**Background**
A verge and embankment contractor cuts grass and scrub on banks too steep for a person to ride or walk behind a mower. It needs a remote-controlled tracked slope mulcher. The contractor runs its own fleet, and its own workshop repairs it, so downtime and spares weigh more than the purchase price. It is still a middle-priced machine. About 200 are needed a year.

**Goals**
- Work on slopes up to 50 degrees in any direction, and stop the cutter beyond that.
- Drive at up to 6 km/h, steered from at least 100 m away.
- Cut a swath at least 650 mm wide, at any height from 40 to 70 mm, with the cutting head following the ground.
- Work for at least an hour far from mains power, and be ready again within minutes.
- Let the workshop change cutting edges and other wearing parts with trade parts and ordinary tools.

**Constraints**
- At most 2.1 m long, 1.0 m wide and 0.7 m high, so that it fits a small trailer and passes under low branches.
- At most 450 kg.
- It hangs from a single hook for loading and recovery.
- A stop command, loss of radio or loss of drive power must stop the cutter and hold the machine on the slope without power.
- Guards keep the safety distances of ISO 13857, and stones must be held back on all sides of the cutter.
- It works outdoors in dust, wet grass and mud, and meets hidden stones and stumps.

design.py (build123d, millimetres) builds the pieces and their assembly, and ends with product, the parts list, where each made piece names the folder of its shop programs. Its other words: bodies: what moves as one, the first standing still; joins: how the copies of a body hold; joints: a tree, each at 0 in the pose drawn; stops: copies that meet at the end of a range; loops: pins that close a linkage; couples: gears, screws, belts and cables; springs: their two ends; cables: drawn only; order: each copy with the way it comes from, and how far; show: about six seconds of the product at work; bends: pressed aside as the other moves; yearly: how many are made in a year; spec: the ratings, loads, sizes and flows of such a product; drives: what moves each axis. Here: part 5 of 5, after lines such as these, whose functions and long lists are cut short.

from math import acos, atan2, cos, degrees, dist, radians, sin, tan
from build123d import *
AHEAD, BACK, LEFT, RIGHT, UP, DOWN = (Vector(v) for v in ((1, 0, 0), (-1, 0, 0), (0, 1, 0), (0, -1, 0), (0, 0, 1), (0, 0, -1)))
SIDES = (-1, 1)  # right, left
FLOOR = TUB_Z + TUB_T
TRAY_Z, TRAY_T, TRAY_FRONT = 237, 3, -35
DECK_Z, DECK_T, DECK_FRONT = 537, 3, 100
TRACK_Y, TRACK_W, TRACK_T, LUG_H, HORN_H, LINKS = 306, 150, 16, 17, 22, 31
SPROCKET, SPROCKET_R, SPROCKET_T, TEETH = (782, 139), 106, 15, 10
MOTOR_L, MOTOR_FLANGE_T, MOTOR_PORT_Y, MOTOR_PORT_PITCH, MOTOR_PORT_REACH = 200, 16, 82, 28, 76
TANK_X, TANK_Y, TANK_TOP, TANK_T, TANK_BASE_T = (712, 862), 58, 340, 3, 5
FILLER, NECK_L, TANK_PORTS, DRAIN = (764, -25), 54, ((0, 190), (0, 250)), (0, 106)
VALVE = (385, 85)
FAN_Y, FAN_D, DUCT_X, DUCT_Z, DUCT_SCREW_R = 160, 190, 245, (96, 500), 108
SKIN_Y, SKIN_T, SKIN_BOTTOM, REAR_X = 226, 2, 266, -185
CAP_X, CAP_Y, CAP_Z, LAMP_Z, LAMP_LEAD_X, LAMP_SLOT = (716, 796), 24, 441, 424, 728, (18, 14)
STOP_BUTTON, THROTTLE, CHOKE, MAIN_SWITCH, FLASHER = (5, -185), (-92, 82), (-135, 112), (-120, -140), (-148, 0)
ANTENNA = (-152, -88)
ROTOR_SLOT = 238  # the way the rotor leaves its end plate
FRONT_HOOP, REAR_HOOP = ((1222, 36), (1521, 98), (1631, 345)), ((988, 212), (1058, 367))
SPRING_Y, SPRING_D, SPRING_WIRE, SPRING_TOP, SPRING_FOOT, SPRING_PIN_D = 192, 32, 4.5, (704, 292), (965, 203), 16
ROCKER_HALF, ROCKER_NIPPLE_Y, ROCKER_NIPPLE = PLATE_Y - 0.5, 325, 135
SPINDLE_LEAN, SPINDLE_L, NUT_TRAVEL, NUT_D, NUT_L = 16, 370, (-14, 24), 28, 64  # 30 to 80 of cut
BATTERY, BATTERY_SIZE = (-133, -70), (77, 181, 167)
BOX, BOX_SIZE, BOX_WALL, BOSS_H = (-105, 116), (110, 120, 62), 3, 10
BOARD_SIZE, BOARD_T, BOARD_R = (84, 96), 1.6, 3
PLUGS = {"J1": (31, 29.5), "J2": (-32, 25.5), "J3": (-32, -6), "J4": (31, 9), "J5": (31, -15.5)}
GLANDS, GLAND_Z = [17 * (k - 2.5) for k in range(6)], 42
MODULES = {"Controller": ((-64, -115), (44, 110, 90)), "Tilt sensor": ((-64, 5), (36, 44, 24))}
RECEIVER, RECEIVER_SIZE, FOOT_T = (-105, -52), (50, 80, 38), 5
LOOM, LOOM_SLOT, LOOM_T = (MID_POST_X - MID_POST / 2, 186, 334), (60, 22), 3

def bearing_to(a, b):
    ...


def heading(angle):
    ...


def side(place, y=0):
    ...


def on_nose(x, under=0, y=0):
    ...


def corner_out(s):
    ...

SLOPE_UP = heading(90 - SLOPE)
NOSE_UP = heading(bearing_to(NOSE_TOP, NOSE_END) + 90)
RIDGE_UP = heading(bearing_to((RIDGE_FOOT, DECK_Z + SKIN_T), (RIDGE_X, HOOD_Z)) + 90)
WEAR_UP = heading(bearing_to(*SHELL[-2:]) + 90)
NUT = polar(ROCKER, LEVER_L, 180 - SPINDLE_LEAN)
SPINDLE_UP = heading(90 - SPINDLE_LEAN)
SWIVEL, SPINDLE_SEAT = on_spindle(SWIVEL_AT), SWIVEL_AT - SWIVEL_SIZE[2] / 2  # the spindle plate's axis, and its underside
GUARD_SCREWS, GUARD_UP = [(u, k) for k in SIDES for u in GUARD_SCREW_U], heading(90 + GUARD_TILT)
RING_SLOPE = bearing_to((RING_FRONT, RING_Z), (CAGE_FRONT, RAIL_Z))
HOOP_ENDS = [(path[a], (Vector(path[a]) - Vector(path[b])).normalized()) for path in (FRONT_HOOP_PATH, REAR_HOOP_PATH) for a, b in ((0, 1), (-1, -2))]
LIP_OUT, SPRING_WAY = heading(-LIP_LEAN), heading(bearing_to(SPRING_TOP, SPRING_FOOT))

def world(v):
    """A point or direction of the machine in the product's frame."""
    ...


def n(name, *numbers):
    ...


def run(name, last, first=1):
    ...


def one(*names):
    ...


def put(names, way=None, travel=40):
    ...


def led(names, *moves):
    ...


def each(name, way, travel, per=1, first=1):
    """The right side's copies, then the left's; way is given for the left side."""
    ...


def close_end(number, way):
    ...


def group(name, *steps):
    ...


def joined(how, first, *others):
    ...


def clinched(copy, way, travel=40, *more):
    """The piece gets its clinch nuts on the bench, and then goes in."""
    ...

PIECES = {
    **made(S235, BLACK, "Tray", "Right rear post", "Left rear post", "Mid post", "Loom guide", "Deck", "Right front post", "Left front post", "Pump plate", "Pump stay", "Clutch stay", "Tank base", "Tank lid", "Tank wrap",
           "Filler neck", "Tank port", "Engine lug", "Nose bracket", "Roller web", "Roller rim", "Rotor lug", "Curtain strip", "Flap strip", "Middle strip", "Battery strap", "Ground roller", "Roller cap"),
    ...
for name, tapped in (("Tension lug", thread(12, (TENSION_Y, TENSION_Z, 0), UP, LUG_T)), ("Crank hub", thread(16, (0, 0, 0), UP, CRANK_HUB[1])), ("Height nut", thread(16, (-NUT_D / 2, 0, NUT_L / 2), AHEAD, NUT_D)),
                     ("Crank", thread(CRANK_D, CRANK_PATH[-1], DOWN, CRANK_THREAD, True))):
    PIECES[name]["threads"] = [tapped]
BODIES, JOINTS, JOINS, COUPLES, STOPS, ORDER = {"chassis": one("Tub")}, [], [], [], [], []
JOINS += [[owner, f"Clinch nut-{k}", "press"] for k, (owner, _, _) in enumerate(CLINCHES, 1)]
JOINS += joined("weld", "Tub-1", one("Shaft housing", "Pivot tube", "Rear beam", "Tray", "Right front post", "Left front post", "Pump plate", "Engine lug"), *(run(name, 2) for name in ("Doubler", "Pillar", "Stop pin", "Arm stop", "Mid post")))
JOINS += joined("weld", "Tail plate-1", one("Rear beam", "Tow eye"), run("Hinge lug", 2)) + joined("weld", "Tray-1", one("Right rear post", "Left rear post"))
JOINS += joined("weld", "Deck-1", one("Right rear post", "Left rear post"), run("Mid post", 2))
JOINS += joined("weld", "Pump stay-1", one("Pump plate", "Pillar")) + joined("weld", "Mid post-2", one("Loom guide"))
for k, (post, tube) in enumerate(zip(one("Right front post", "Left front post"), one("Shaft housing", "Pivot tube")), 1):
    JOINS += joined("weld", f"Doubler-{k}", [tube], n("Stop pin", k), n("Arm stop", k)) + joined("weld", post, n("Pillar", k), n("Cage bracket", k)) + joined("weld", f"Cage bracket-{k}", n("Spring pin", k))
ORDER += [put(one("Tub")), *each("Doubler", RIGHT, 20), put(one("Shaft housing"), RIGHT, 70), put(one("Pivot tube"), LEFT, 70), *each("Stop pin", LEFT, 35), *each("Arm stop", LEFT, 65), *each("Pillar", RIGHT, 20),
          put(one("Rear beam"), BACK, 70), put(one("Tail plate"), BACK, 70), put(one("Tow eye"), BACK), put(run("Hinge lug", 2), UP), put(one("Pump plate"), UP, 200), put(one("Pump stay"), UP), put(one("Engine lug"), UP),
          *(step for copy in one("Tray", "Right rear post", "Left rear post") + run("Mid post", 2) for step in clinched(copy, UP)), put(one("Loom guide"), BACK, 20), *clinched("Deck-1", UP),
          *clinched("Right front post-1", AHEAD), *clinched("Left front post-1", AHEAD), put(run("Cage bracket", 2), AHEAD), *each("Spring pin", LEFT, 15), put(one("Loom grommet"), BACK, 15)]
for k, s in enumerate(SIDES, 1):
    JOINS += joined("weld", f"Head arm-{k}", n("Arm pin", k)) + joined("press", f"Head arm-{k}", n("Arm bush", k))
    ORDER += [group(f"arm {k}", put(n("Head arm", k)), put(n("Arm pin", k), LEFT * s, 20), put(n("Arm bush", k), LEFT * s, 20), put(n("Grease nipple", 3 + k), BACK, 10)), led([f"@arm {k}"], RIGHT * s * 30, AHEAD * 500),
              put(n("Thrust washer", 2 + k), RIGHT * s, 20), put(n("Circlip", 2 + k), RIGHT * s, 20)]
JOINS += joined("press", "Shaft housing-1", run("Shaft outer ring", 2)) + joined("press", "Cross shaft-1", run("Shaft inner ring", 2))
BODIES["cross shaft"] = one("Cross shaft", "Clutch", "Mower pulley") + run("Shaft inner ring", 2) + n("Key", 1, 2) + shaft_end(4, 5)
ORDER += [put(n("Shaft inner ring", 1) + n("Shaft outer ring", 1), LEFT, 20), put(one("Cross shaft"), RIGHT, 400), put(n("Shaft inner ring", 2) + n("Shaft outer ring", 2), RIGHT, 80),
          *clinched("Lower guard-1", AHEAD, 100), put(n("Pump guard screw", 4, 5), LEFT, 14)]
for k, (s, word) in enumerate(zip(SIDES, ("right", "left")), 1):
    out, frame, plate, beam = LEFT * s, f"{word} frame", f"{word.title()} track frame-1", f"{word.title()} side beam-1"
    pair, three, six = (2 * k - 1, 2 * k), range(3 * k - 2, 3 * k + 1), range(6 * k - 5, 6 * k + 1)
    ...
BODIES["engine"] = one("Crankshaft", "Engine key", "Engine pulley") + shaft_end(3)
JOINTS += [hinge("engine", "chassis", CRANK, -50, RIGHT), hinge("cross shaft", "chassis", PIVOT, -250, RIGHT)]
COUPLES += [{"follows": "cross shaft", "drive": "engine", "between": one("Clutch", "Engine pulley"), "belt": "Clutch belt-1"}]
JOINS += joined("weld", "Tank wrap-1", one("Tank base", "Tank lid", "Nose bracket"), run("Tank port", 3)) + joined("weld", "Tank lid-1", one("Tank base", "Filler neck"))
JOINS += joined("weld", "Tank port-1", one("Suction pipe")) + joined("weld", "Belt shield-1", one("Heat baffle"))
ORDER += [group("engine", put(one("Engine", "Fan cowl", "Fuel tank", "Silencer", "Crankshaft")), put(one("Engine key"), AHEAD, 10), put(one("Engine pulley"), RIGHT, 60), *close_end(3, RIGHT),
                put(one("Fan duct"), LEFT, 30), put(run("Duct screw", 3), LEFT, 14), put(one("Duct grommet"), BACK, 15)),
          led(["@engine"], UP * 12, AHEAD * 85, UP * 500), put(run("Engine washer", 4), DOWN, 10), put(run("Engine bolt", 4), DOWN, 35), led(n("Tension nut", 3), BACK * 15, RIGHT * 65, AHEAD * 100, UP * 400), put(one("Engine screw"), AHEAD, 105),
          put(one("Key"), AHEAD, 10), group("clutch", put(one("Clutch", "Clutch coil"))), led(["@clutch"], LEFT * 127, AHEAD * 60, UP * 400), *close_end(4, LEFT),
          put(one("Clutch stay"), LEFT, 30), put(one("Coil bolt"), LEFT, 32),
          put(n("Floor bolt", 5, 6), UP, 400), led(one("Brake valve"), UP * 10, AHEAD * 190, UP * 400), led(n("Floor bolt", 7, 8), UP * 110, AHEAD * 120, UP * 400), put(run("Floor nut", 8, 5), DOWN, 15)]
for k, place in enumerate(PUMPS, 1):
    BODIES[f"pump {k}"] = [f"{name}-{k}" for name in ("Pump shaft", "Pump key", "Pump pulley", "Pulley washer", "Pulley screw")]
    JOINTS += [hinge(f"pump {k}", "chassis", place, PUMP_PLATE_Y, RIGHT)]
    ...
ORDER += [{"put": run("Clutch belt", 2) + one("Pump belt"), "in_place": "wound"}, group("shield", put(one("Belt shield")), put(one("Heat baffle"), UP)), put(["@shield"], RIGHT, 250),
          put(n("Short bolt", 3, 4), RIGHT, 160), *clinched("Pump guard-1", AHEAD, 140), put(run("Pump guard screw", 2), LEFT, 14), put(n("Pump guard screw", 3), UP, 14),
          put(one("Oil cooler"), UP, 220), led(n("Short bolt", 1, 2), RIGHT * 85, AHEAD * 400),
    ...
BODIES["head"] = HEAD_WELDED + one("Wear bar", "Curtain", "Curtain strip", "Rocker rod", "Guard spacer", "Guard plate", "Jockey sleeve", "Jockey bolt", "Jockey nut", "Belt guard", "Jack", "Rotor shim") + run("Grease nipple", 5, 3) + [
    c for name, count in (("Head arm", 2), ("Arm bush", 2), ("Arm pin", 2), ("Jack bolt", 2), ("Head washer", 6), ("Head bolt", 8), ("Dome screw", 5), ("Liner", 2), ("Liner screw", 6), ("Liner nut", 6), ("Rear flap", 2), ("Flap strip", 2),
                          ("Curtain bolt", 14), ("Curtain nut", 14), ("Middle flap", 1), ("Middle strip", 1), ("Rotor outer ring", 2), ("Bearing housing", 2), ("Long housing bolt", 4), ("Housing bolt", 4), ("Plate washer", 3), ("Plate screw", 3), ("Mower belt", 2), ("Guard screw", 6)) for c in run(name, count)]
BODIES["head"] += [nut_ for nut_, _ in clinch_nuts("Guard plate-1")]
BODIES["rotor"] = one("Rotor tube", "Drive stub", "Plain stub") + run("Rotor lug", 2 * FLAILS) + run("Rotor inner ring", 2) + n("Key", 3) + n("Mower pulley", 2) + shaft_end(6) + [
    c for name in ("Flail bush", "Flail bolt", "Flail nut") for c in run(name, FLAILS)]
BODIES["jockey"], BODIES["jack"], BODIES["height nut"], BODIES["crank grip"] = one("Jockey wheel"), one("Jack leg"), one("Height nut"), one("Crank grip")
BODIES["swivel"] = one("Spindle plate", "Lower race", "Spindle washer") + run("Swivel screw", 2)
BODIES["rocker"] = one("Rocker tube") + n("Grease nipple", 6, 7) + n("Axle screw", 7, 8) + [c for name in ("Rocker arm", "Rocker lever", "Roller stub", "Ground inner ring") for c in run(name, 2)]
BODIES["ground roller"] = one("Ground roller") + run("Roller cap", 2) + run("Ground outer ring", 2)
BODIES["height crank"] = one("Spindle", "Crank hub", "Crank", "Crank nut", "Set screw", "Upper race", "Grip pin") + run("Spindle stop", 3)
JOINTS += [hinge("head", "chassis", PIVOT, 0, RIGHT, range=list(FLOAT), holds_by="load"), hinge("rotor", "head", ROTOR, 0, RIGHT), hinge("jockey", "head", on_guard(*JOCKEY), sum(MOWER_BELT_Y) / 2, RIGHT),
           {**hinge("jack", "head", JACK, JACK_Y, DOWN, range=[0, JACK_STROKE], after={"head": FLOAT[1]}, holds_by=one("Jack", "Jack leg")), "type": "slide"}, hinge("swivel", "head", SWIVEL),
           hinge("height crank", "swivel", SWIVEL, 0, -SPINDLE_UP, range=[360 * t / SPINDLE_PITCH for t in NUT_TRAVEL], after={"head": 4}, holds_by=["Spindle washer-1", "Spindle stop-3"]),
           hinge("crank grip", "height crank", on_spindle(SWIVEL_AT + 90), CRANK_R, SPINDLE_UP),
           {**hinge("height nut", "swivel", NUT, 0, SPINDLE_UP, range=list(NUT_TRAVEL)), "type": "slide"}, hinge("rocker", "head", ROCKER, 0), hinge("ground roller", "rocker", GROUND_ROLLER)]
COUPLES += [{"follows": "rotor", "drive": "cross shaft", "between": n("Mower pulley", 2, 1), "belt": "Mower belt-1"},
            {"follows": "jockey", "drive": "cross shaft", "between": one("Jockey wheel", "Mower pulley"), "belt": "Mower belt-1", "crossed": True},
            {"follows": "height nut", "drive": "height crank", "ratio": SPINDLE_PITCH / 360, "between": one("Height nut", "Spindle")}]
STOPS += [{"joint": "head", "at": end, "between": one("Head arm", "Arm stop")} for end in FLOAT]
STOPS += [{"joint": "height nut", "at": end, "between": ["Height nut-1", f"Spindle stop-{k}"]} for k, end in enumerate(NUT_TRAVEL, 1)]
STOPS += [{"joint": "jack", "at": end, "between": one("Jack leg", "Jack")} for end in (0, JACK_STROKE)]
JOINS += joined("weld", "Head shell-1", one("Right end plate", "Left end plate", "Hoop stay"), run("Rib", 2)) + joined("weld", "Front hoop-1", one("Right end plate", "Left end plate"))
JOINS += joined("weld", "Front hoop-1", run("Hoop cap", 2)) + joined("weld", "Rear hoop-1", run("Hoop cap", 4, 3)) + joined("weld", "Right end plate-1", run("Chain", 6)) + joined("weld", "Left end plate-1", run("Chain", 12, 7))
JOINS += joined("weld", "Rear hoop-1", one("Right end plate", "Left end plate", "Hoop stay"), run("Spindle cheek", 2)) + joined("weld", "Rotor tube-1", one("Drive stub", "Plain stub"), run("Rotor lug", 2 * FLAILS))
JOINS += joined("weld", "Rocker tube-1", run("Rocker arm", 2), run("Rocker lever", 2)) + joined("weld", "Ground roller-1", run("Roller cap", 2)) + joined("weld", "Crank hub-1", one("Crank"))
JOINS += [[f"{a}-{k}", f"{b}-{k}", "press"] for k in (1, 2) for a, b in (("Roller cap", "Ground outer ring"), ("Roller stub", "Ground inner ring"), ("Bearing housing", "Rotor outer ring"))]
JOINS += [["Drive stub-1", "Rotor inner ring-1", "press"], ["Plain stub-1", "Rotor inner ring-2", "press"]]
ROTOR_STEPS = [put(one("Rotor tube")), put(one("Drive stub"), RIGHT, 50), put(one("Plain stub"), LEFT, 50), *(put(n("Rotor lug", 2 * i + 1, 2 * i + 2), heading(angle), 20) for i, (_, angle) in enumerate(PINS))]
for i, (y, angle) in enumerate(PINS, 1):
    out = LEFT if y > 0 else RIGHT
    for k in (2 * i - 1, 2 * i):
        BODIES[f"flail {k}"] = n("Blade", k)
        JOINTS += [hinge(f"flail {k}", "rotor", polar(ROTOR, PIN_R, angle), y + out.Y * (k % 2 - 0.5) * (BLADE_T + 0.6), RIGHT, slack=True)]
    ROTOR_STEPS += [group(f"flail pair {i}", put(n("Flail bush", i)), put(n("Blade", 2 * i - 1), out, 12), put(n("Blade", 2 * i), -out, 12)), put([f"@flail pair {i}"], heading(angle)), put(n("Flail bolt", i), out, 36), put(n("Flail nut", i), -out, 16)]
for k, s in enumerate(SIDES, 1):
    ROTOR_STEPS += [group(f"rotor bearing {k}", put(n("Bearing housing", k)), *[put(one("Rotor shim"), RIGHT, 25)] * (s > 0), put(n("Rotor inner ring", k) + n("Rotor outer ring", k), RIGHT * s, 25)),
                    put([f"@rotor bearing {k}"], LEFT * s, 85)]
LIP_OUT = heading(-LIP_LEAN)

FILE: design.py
ORDER += [group("head", put(one("Head shell")), put(one("Right end plate"), RIGHT), put(one("Left end plate"), LEFT), put(run("Rib", 2) + one("Hoop stay"), heading(135)), put(one("Rear hoop"), UP, 200), put(run("Spindle cheek", 2), heading(bearing_to(REAR_HOOP[1], SWIVEL))),
                put(one("Front hoop"), AHEAD, 450), *(put(n("Hoop cap", k), way, 10) for k, (_, way) in enumerate(HOOP_ENDS, 1)), put(run("Chain", 12), DOWN), put(one("Wear bar"), -WEAR_UP, 300), put(run("Dome screw", 5), WEAR_UP, 15),
                *each("Liner", RIGHT, 20), *each("Liner screw", RIGHT, 25, 3), *each("Liner nut", LEFT, 15, 3),
                put(one("Curtain"), LIP_OUT, 10), put(one("Curtain strip"), LIP_OUT, 10), put(run("Rear flap", 2), BACK, 10), put(run("Flap strip", 2), BACK, 10), put(run("Curtain bolt", 8), LIP_OUT, 30), put(run("Curtain bolt", 12, 9), BACK, 30),
                put(run("Curtain nut", 8), -LIP_OUT, 15), put(run("Curtain nut", 12, 9), AHEAD, 15),
                group("rotor", *ROTOR_STEPS), put(["@rotor"], heading(ROTOR_SLOT), 400), put(run("Housing bolt", 4), LEFT, 25), put(n("Grease nipple", 3), LEFT, 10), put(run("Plate washer", 3), LEFT, 10), put(run("Plate screw", 3), LEFT, 12),
                put(one("Middle flap"), BACK, 10), put(one("Middle strip"), BACK, 10), put(run("Curtain bolt", 14, 13), BACK, 30), put(run("Curtain nut", 14, 13), AHEAD, 15),
                group("rocker", put(one("Rocker tube")), *each("Rocker lever", LEFT, 360), *each("Rocker arm", LEFT, 15), put(n("Grease nipple", 6, 7), heading(ROCKER_NIPPLE), 10), put(one("Rocker rod"), LEFT, 760),
                      group("ground roller", put(one("Ground roller")), *each("Roller cap", LEFT, 25), *(put(n("Ground inner ring", k) + n("Ground outer ring", k), LEFT * s, 20) for k, s in enumerate(SIDES, 1)), *each("Roller stub", LEFT, 20)),
                      put(["@ground roller"], heading(-45), 100), *each("Axle screw", LEFT, 30, 1, 7), put(one("Height nut"), LEFT, 65)),
                led(["@rocker"], heading(-SPINDLE_LEAN) * 30, DOWN * 150), *each("Head bolt", LEFT, 30, 1, 7),
                group("spindle", put(one("Spindle")), put(n("Spindle stop", 2), -SPINDLE_UP, 115), put(n("Spindle stop", 3), SPINDLE_UP, 90), put(one("Spindle washer"), SPINDLE_UP, 70), put(one("Spindle plate"), SPINDLE_UP, 65),
                      put(one("Lower race", "Upper race"), SPINDLE_UP, 45), put(one("Crank nut"), SPINDLE_UP, 35),
                      group("crank", put(one("Crank hub")), put(one("Crank"), LEFT), put(one("Grip pin", "Crank grip"), SPINDLE_UP, 15)), put(["@crank"], SPINDLE_UP, 30), put(one("Set screw"), heading(180 - SPINDLE_LEAN), 15)),
                put(["@spindle"], SPINDLE_UP, 75), put(n("Spindle stop", 1), -SPINDLE_UP, 30), *each("Swivel screw", LEFT, 25)),
          put(["@head"], AHEAD, 200), *each("Head washer", LEFT, 10, 3), *each("Head bolt", LEFT, 30, 3), led(one("Jack", "Jack leg"), RIGHT * 10, UP * 300), put(run("Jack bolt", 2), RIGHT, 25),
          put(run("Relief spring", 2), UP, 40), put(one("Guard spacer"), RIGHT, 60), *clinched("Guard plate-1", RIGHT, 60, put(one("Jockey bolt"), LEFT, 65)),
          put(run("Long housing bolt", 4), RIGHT), put(n("Key", 2, 3), AHEAD, 10), put(run("Mower pulley", 2), RIGHT, 70),
          *close_end(5, RIGHT), *close_end(6, RIGHT), put(one("Jockey sleeve", "Jockey wheel"), RIGHT, 60), put(one("Jockey nut"), RIGHT, 15),
          {"put": run("Mower belt", 2), "in_place": "wound"}, put(one("Belt guard"), RIGHT, 70), put(run("Guard screw", 3), -GUARD_UP, 12), put(run("Guard screw", 6, 4), GUARD_UP, 12)]

JOINS += joined("weld", "Nose-1", one("Front panel")) + joined("weld", "Top hood-1", one("Hood ridge", "Top mesh"))
JOINS += [[f"{word} side panel-1", f"Side screen-{k}", "glue"] for k, word in ((1, "Right"), (2, "Left"))]
JOINS += joined("weld", "Cage rail-1", one("Cage ring"), run("Side strut", 4), run("Rear strut", 2), run("Brace", 2), run("Cage lug", 2)) + joined("weld", "Cage ring-1", one("Crossbar"), run("Side strut", 4), run("Rear strut", 2))
JOINS += joined("weld", "Hinge sleeve-1", run("Brace", 2)) + joined("weld", "Crossbar-1", one("Lifting eye"))
ORDER += [put(one("Stop button", "Main switch", "Choke knob", "Flasher", "Antenna", "Throttle lever"), UP, 50), led(run("Panel nut", 2) + run("Deck nut", 3), DOWN * 50, BACK * 60, LEFT * 60, BACK * 250), put(run("Throttle screw", 2), UP, 12),
          led(one("Receiver"), DOWN * 40, BACK * 200), put(run("Receiver screw", 2), UP, 18), led(run("Receiver nut", 2), DOWN * 70, BACK * 200),
          led(one("Controller", "Tilt sensor", "Relay box"), UP * 40, BACK * 200), led(run("Unit screw", 6), UP * 130, BACK * 200),
          *(led(names, UP * 70, BACK * 200) for names in (one("Relay board"), run("Board screw", 4), one("Relay box lid"), run("Lid screw", 4))),
          *(led(names, UP * 45, BACK * 200) for names in (run("Battery stud", 2), one("Battery"), one("Battery strap"), run("Strap nut", 2)))]
for k, (s, word) in enumerate(zip(SIDES, ("Right", "Left")), 1):
    ORDER += [*clinched(f"{word} side panel-1", UP, 300, put(n("Side screen", k), RIGHT * s, 10)), put(n("Panel screw", 2 * k - 1, 2 * k), LEFT * s, 12), put(n("Panel screw", 4 + k), AHEAD, 12)]
ORDER += [put(one("Rear panel"), UP, 320), put(run("Panel screw", 10, 7), BACK, 12), put(n("Panel screw", 11, 12), corner_out(-1), 12), put(n("Panel screw", 13, 14), corner_out(1), 12),
          group("front cover", put(one("Front panel")), *clinched("Nose-1", NOSE_UP), put(one("Lamp grommet"), -NOSE_UP, 10)), put(["@front cover"], UP, 250), put(run("Hood screw", 2), NOSE_UP, 14),
          group("lamp", put(one("Filler cowl")), put(one("Front lamp"), AHEAD, 15), put(one("Lamp nut"), BACK, 90)), put(["@lamp"], NOSE_UP, 60), put(n("Hand screw", 5), NOSE_UP, 14),
          group("hood", put(one("Top hood")), put(one("Hood ridge"), UP), put(one("Top mesh"), DOWN, 10), put(one("Front mesh"), -SLOPE_UP, 10), put(run("Mesh rivet", 6), SLOPE_UP, 10),
                put(one("Handle"), RIDGE_UP, 10), put(run("Handle screw", 2), -RIDGE_UP, 14)),
          put(["@hood"], UP, 100), put(n("Hand screw", 1, 2), SLOPE_UP, 14), put(n("Hand screw", 3, 4), UP, 14),
          group("cage", put(one("Cage rail")), put(run("Side strut", 4) + run("Rear strut", 2), UP),
                group("ring", put(one("Cage ring")), put(one("Crossbar"), heading(RING_SLOPE), 200), put(one("Lifting eye"), UP)), put(["@ring"], heading(116)), put(run("Brace", 2), DOWN), put(one("Hinge sleeve"), DOWN), *each("Cage lug", RIGHT, 10)),
          put(["@cage"], UP, 420), *(led(n("Cage bolt", k), RIGHT * s * 32, UP * 300) for k, s in enumerate(SIDES, 1)), *each("Cage nut", LEFT, 25),
          put(one("Hinge bolt"), LEFT, 105), put(one("Hinge nut"), RIGHT, 25)]


def cable(d, finish, start, leaves, *stops, arrives, on=()):
    """From start through the stops; a stop may give its direction. on names the bodies that the first points ride on."""
    points = [Vector(p[:3]) for p in (start, *stops)]
    ways = [leaves, *(stop[3] if len(stop) > 3 else (b - a).normalized() + (c - b).normalized() for stop, a, b, c in zip(stops, points, points[1:], points[2:])), arrives]
    return {"d": d, "finish": finish, "through": [[body, world(p), world(way.normalized())] for body, p, way in zip([*on] + ["chassis"] * len(points), points, ways)]}


def from_box(plug, gland, *stops, arrives, pin=0, d=5, finish="black silicone"):
    """A lead from a plug of the relay board, out through a gland; two thin ones share a gland."""
    x, y, z = BOX[0] + BOX_SIZE[0] / 2, BOX[1] + GLANDS[gland] + (pin if d < 5 else 0), TRAY_Z + GLAND_Z
    start = (BOX[0] + PLUGS[plug][0], BOX[1] + PLUGS[plug][1] + pin, TRAY_Z + BOSS_H + BOARD_T + 10)
    return cable(d, finish, start, UP, (x - 3, y, z, AHEAD), (x + 9, y, z, AHEAD), *stops, arrives=arrives)


def guided(k):
    """One of six places in the loom guide, and the same in the fan duct."""
    return [(x, LOOM[1], LOOM[2] + 8 * (k - 2.5), AHEAD) for x in (LOOM[0] - LOOM_T / 2, DUCT_X - SKIN_T / 2)]


def motor_hose(s, port, *stops, arrives):
    """Runs backward inside the tub from a motor's port (-1 lower, 0 brake, 1 upper), straight for a ferrule's length at each end."""
    x, y, z = SPROCKET[0] - MOTOR_PORT_REACH, s * MOTOR_PORT_Y, SPROCKET[1] + port * MOTOR_PORT_PITCH
    ferrule = (*(Vector(stops[-1]) - arrives * FERRULE), arrives)
    return cable(14 if port else 10, HOSE, (x, y, z), BACK, (x - FERRULE, y, z, BACK), *stops[:-1], ferrule, stops[-1], arrives=arrives, on=["left frame" if s > 0 else "right frame"] * 2)


WIRE, HOSE, FERRULE = "black silicone", "black rubber", 25
POLE = [(BATTERY[0] + 24, BATTERY[1] + s * 72, TRAY_Z + BATTERY_SIZE[2] + 10) for s in SIDES]
ON_CONTROLLER = [(MODULES["Controller"][0][0], MODULES["Controller"][0][1] + y, TRAY_Z + MODULES["Controller"][1][2] + 14) for y in range(-22, 24, 9)]
ON_VALVE = [(VALVE[0] + 22, VALVE[1] + y, FLOOR + 28) for y in range(-27, 28, 18)]
ON_RECEIVER = [(RECEIVER[0], RECEIVER[1] + y, DECK_Z - DECK_T - RECEIVER_SIZE[2] - 14) for y in (-13, 0, 13)]
# Supply: battery 12 V 20 Ah, charged by the engine's coil (18 A) through the starter lead.
#   Starter rail, 100 A peak: 16 mm2 from the main switch to the starter, 16 mm2 earth from the starter to the battery.
#   Board rail, 13.5 A in work: 2 x 2.5 mm2 from the main switch's 25 A outlet and the battery's minus to J1 (23 A), then the 20 A fuse F1 and the suppressor D5.
#   Stop rail, 0.1 A, fuse F2 2 A: J2 through the receiver's stop relay, the stop button and the main switch's auxiliary contact. It feeds all relay coils, and by J3 enables
#   the outputs for pumps and brake valve. So the main switch also stops the engine, and with it the charging coil.
#   The two-core leads are drawn as one cable each
# Starter solenoid 3 A: K1, J4. Clutch and its brake 5.7 A: K3, J5. Both on F5, 10 A. Ignition: K2 earths the magneto when it drops, J4. Cooler fan 3.3 A: F4 5 A, J5.
# Controller 4.5 A: F3 7.5 A, J3. It drives both pump controls (two coils and 1.2 A each, spring-centred), the brake valve (1.5 A), both flashers and K1 to K3, and reads receiver and tilt sensor by CAN.
# The hand transmitter, whose stop button and tilt switch drop the receiver's stop relay, is not drawn
# The receiver's antenna stands on the deck, outside the steel covers. The front lamp's lead has slack under the nose for lifting the filler cowl.
# Track motors: two DN8 hoses each (SAE 100R17, 210 bar, least bend radius 55), in a closed loop with their pump. Charge pumps draw through the filter; case oil returns through the cooler.
# Track brakes: the valve frees them with pump 1's charge pressure while a stick is moved, and vents them to its case. With the sticks centred, the stop rail open,
#   or engine or pump belt stopped, their springs hold 400 Nm each, against 165 Nm on 50 degrees.
# A pump sets its motor's speed anywhere from full astern to full ahead, so the two have no couple
CABLES = [
    cable(8, "red silicone", POLE[0], UP, (MAIN_SWITCH[0] - 5, MAIN_SWITCH[1], DECK_Z - 45), arrives=UP),
    cable(8, "red silicone", (MAIN_SWITCH[0] + 5, MAIN_SWITCH[1], DECK_Z - 45), DOWN, (-80, -145, 440), (-30, -135, 380), (-8, -105, 315), (0, -50, 290), arrives=LEFT),
    cable(8, WIRE, POLE[1], UP, (-80, -2, 442, AHEAD), (-36, -9, 410), (-4, -17, 362), (12, -20, 319), arrives=DOWN),
    from_box("J1", 4, (-16, 140, 305), (-40, 110, 400), (-95, 30, 440), (-150, -70, 440), (-140, -125, 455), (MAIN_SWITCH[0] - 2, MAIN_SWITCH[1] + 8, DECK_Z - 45), arrives=UP, pin=2.2, d=4, finish="red silicone"),
    from_box("J1", 4, (-18, 132, 305), (-45, 100, 390), (-85, 50, 428), (POLE[1][0] - 2, POLE[1][1] + 7, POLE[1][2] - 4), arrives=RIGHT, pin=-2.2, d=4),
    from_box("J4", 3, (-18, 120, 300), (-6, 101, 330), (10, 78, 342), (14, 55, 319), arrives=DOWN),
    from_box("J5", 2, (-12, 114, 296), (10, 160, 316), *guided(1), (400, 180, 328), (455, 150, 345), (478, 140, 347), arrives=AHEAD, pin=5),
    from_box("J5", 1, (-12, 98, 286), (-4, 150, 300), *guided(0), (380, 178, 314), (440, 110, 302), (455, 30, 300), (470, -18, 224), arrives=DOWN, pin=-5),
    from_box("J3", 0, (-18, 64, 305), (-28, 32, 355), (-50, -45, 385), ON_CONTROLLER[5], arrives=DOWN),
    from_box("J2", 5, (-20, 156, 302), (-26, 138, 380), (-65, 30, 455), (-90, -15, 458), ON_RECEIVER[2], arrives=UP),
    cable(5, WIRE, ON_RECEIVER[0], DOWN, (-85, -90, 458), (-40, -160, 455), (-10, -180, 462), (*STOP_BUTTON, DECK_Z - 45), arrives=UP),
    cable(4, WIRE, (STOP_BUTTON[0], STOP_BUTTON[1] - 7, DECK_Z - 45), DOWN, (-55, -185, 445), (MAIN_SWITCH[0], MAIN_SWITCH[1] - 8, DECK_Z - 45), arrives=UP),
    cable(4, WIRE, (*ANTENNA, DECK_Z - 16), DOWN, (-148, -80, 478), (-130, -66, 460), (RECEIVER[0] - 6, RECEIVER[1] - 6, ON_RECEIVER[0][2]), arrives=UP),
    cable(5, WIRE, ON_CONTROLLER[0], UP, (-72, -100, 415), ON_RECEIVER[1], arrives=UP),
    cable(5, WIRE, ON_CONTROLLER[4], UP, (-70, -70, 372), (-70, -25, 345), (*MODULES["Tilt sensor"][0], TRAY_Z + MODULES["Tilt sensor"][1][2] + 14), arrives=DOWN),
    cable(4, WIRE, (-70, -128, ON_CONTROLLER[0][2]), UP, (-80, -100, 400), (-100, -40, 440), (-138, -8, 480), (*FLASHER, DECK_Z - 16), arrives=UP),
    cable(5, WIRE, ON_CONTROLLER[1], UP, (-48, -70, 400), (-25, 60, 378), (10, 160, 352), *guided(4), (410, 184, 348), (455, 125, 395), (500, 88, 425), (515, 41, 432), arrives=RIGHT),
    cable(5, WIRE, ON_CONTROLLER[2], UP, (-48, -65, 390), (-25, 60, 368), (10, 160, 341), *guided(3), (395, 180, 339), (470, 110, 345), (560, 100, 340), (585, 41, 328), arrives=RIGHT),
    cable(5, WIRE, ON_CONTROLLER[3], UP, (-42, -62, 380), (-20, 60, 358), (10, 160, 330), *guided(2), (370, 176, 332), (418, 160, 300), (412, 110, 235), (*VALVE, FLOOR + 86), arrives=DOWN),
    cable(4, WIRE, (-58, -128, ON_CONTROLLER[0][2]), UP, (-42, -80, 412), (-28, 0, 426), (-22, 60, 398), (10, 160, 363), *guided(5), (420, 189, 356), (470, 110, 368), (590, 100, 365), (645, 30, 372), (690, -30, 362), (718, -25, 385),
          (LAMP_LEAD_X, FILLER[1], on_nose(LAMP_LEAD_X).Z), (752, FILLER[1], LAMP_Z, AHEAD), (CAP_X[1] - 10, FILLER[1], LAMP_Z), arrives=AHEAD),
    cable(5, WIRE, (THROTTLE[0], THROTTLE[1] + 20, DECK_Z - 32), DOWN, (-50, 128, 455), (100, 138, 430), (260, 138, 420), arrives=AHEAD),
    cable(5, WIRE, (*CHOKE, DECK_Z - 30), DOWN, (-85, 135, 450), (100, 150, 440), (260, 150, 440), arrives=AHEAD),
    motor_hose(-1, -1, (570, -58, 211), (528, -5, 356), arrives=UP),
    motor_hose(-1, 1, (576, -54, 238), (524, -33, 356), arrives=UP),
    motor_hose(1, -1, (562, 111, 153), (468, 61, 249), (567, 24, 314), arrives=AHEAD),
    motor_hose(1, 1, (491, 83, 166), (467, 43, 235), (567, 24, 280), arrives=AHEAD),
    motor_hose(-1, 0, (571, -8, 135), ON_VALVE[1], arrives=BACK),
    motor_hose(1, 0, ON_VALVE[3], arrives=BACK),
    cable(10, HOSE, ON_VALVE[0], AHEAD, (503, 21, 150), (595, -20, 246), arrives=UP),
    cable(10, HOSE, ON_VALVE[2], AHEAD, (482, 72, 143), (595, 20, 246), arrives=UP),
    cable(12, HOSE, (651, 10, 186), BACK, (615, 25, 201), (615, 62, 264), arrives=UP),
    cable(12, HOSE, (651, -10, 186), BACK, (591, 6, 213), (546, 41, 278), (550, 64, 374), arrives=UP),
    cable(12, HOSE, (593, 0, 392), AHEAD, (642, 0, 338), arrives=DOWN),
    cable(12, HOSE, (650, 41, 322), LEFT, (607, 161, 375), arrives=LEFT),
    cable(12, HOSE, (588, 161, 410), RIGHT, (624, 86, 378), (674, 26, 330), (TANK_X[0] - 28, TANK_PORTS[1][0], TANK_PORTS[1][1] + 24), arrives=DOWN),
]
MASS = 345
WEIGHT = round(9.81 * MASS)
WHEEL_SPEED = round(degrees(6e6 / 3600 / (SPROCKET_R + TRACK_T / 2)))  # 6 km/h
product = {
    "name": "Radio-controlled tracked slope mulcher",
    "yearly": 200,
    "pieces": PIECES,
    "bodies": BODIES,
    "joins": JOINS,
    "joints": JOINTS,
    "stops": STOPS,
    "couples": COUPLES,
    "loops": [{"between": ["rocker", "height nut"], "at": world(side(NUT)), "axis": world(LEFT)}],
    "springs": [{"copy": f"Relief spring-{k}", "from": ["chassis", world(side(SPRING_TOP, s * SPRING_Y))], "to": ["head", world(side(SPRING_FOOT, s * SPRING_Y))]} for k, s in enumerate(SIDES, 1)],
    "bends": [[f"Buffer-{k}", "Rear beam-1"] for k in (1, 2)],
    "drives": [*({"joint": f"{word} drive", "by": [f"Track motor-{k}", f"Motor shaft-{k}"], "rated": 300, "peak": 370, "speed": WHEEL_SPEED, "brake": True} for k, word in ((1, "right"), (2, "left"))),
               {"joint": "engine", "by": one("Engine", "Crankshaft"), "rated": 27, "peak": 28, "speed": 3600 * 6, "brake": False}],
    "cables": CABLES,
    "order": ORDER,
    "show": [{"move": {"engine": 720, "right drive": 240, "left drive": 240, "right frame": 4}, "seconds": 1, "steady": True},
             {"move": {"engine": 1440, "right drive": 480, "left drive": 480, "right frame": 0}, "seconds": 1, "steady": True},
             {"move": {"engine": 2520, "right drive": 840, "left drive": 840, "head": 14}, "seconds": 1.5, "steady": True},
             {"move": {"engine": 3600, "right drive": 1200, "left drive": 480, "head": 1.5, "height crank": 1800}, "seconds": 1.5, "steady": True},
             {"move": {"engine": 4320, "right drive": 1440, "left drive": 720, "head": 1.5}, "seconds": 1, "steady": True}],
    "spec": {
        "size": [865, 1877, 600], "grams": MASS * 1000, "volts": 12, "hot": {"Engine-1": 105, "Silencer-1": 300},  # crankcase and heat shield, though the gas inside is hotter
        "loads": [{"on": "Lifting eye-1", "newtons": WEIGHT, "way": world(UP)}, {"on": "Tow eye-1", "newtons": round(WEIGHT * sin(radians(50))), "way": world(BACK)},
                  {"on": "Ground roller-1", "newtons": 900, "way": world(UP)}, {"joint": "rotor", "newton_metres": 32}, *({"joint": f"{word} drive", "newton_metres": 370} for word in ("right", "left"))],
        "flows": [{"of": "oil", "bar": 0.5, "in": world((TANK_X[0] - 28, TANK_PORTS[1][0], TANK_PORTS[1][1] + 20)), "out": world((TANK_X[0] - 57, TANK_PORTS[0][0] + 10, TANK_PORTS[0][1] - 4)), "bore": 6}],
    },
}
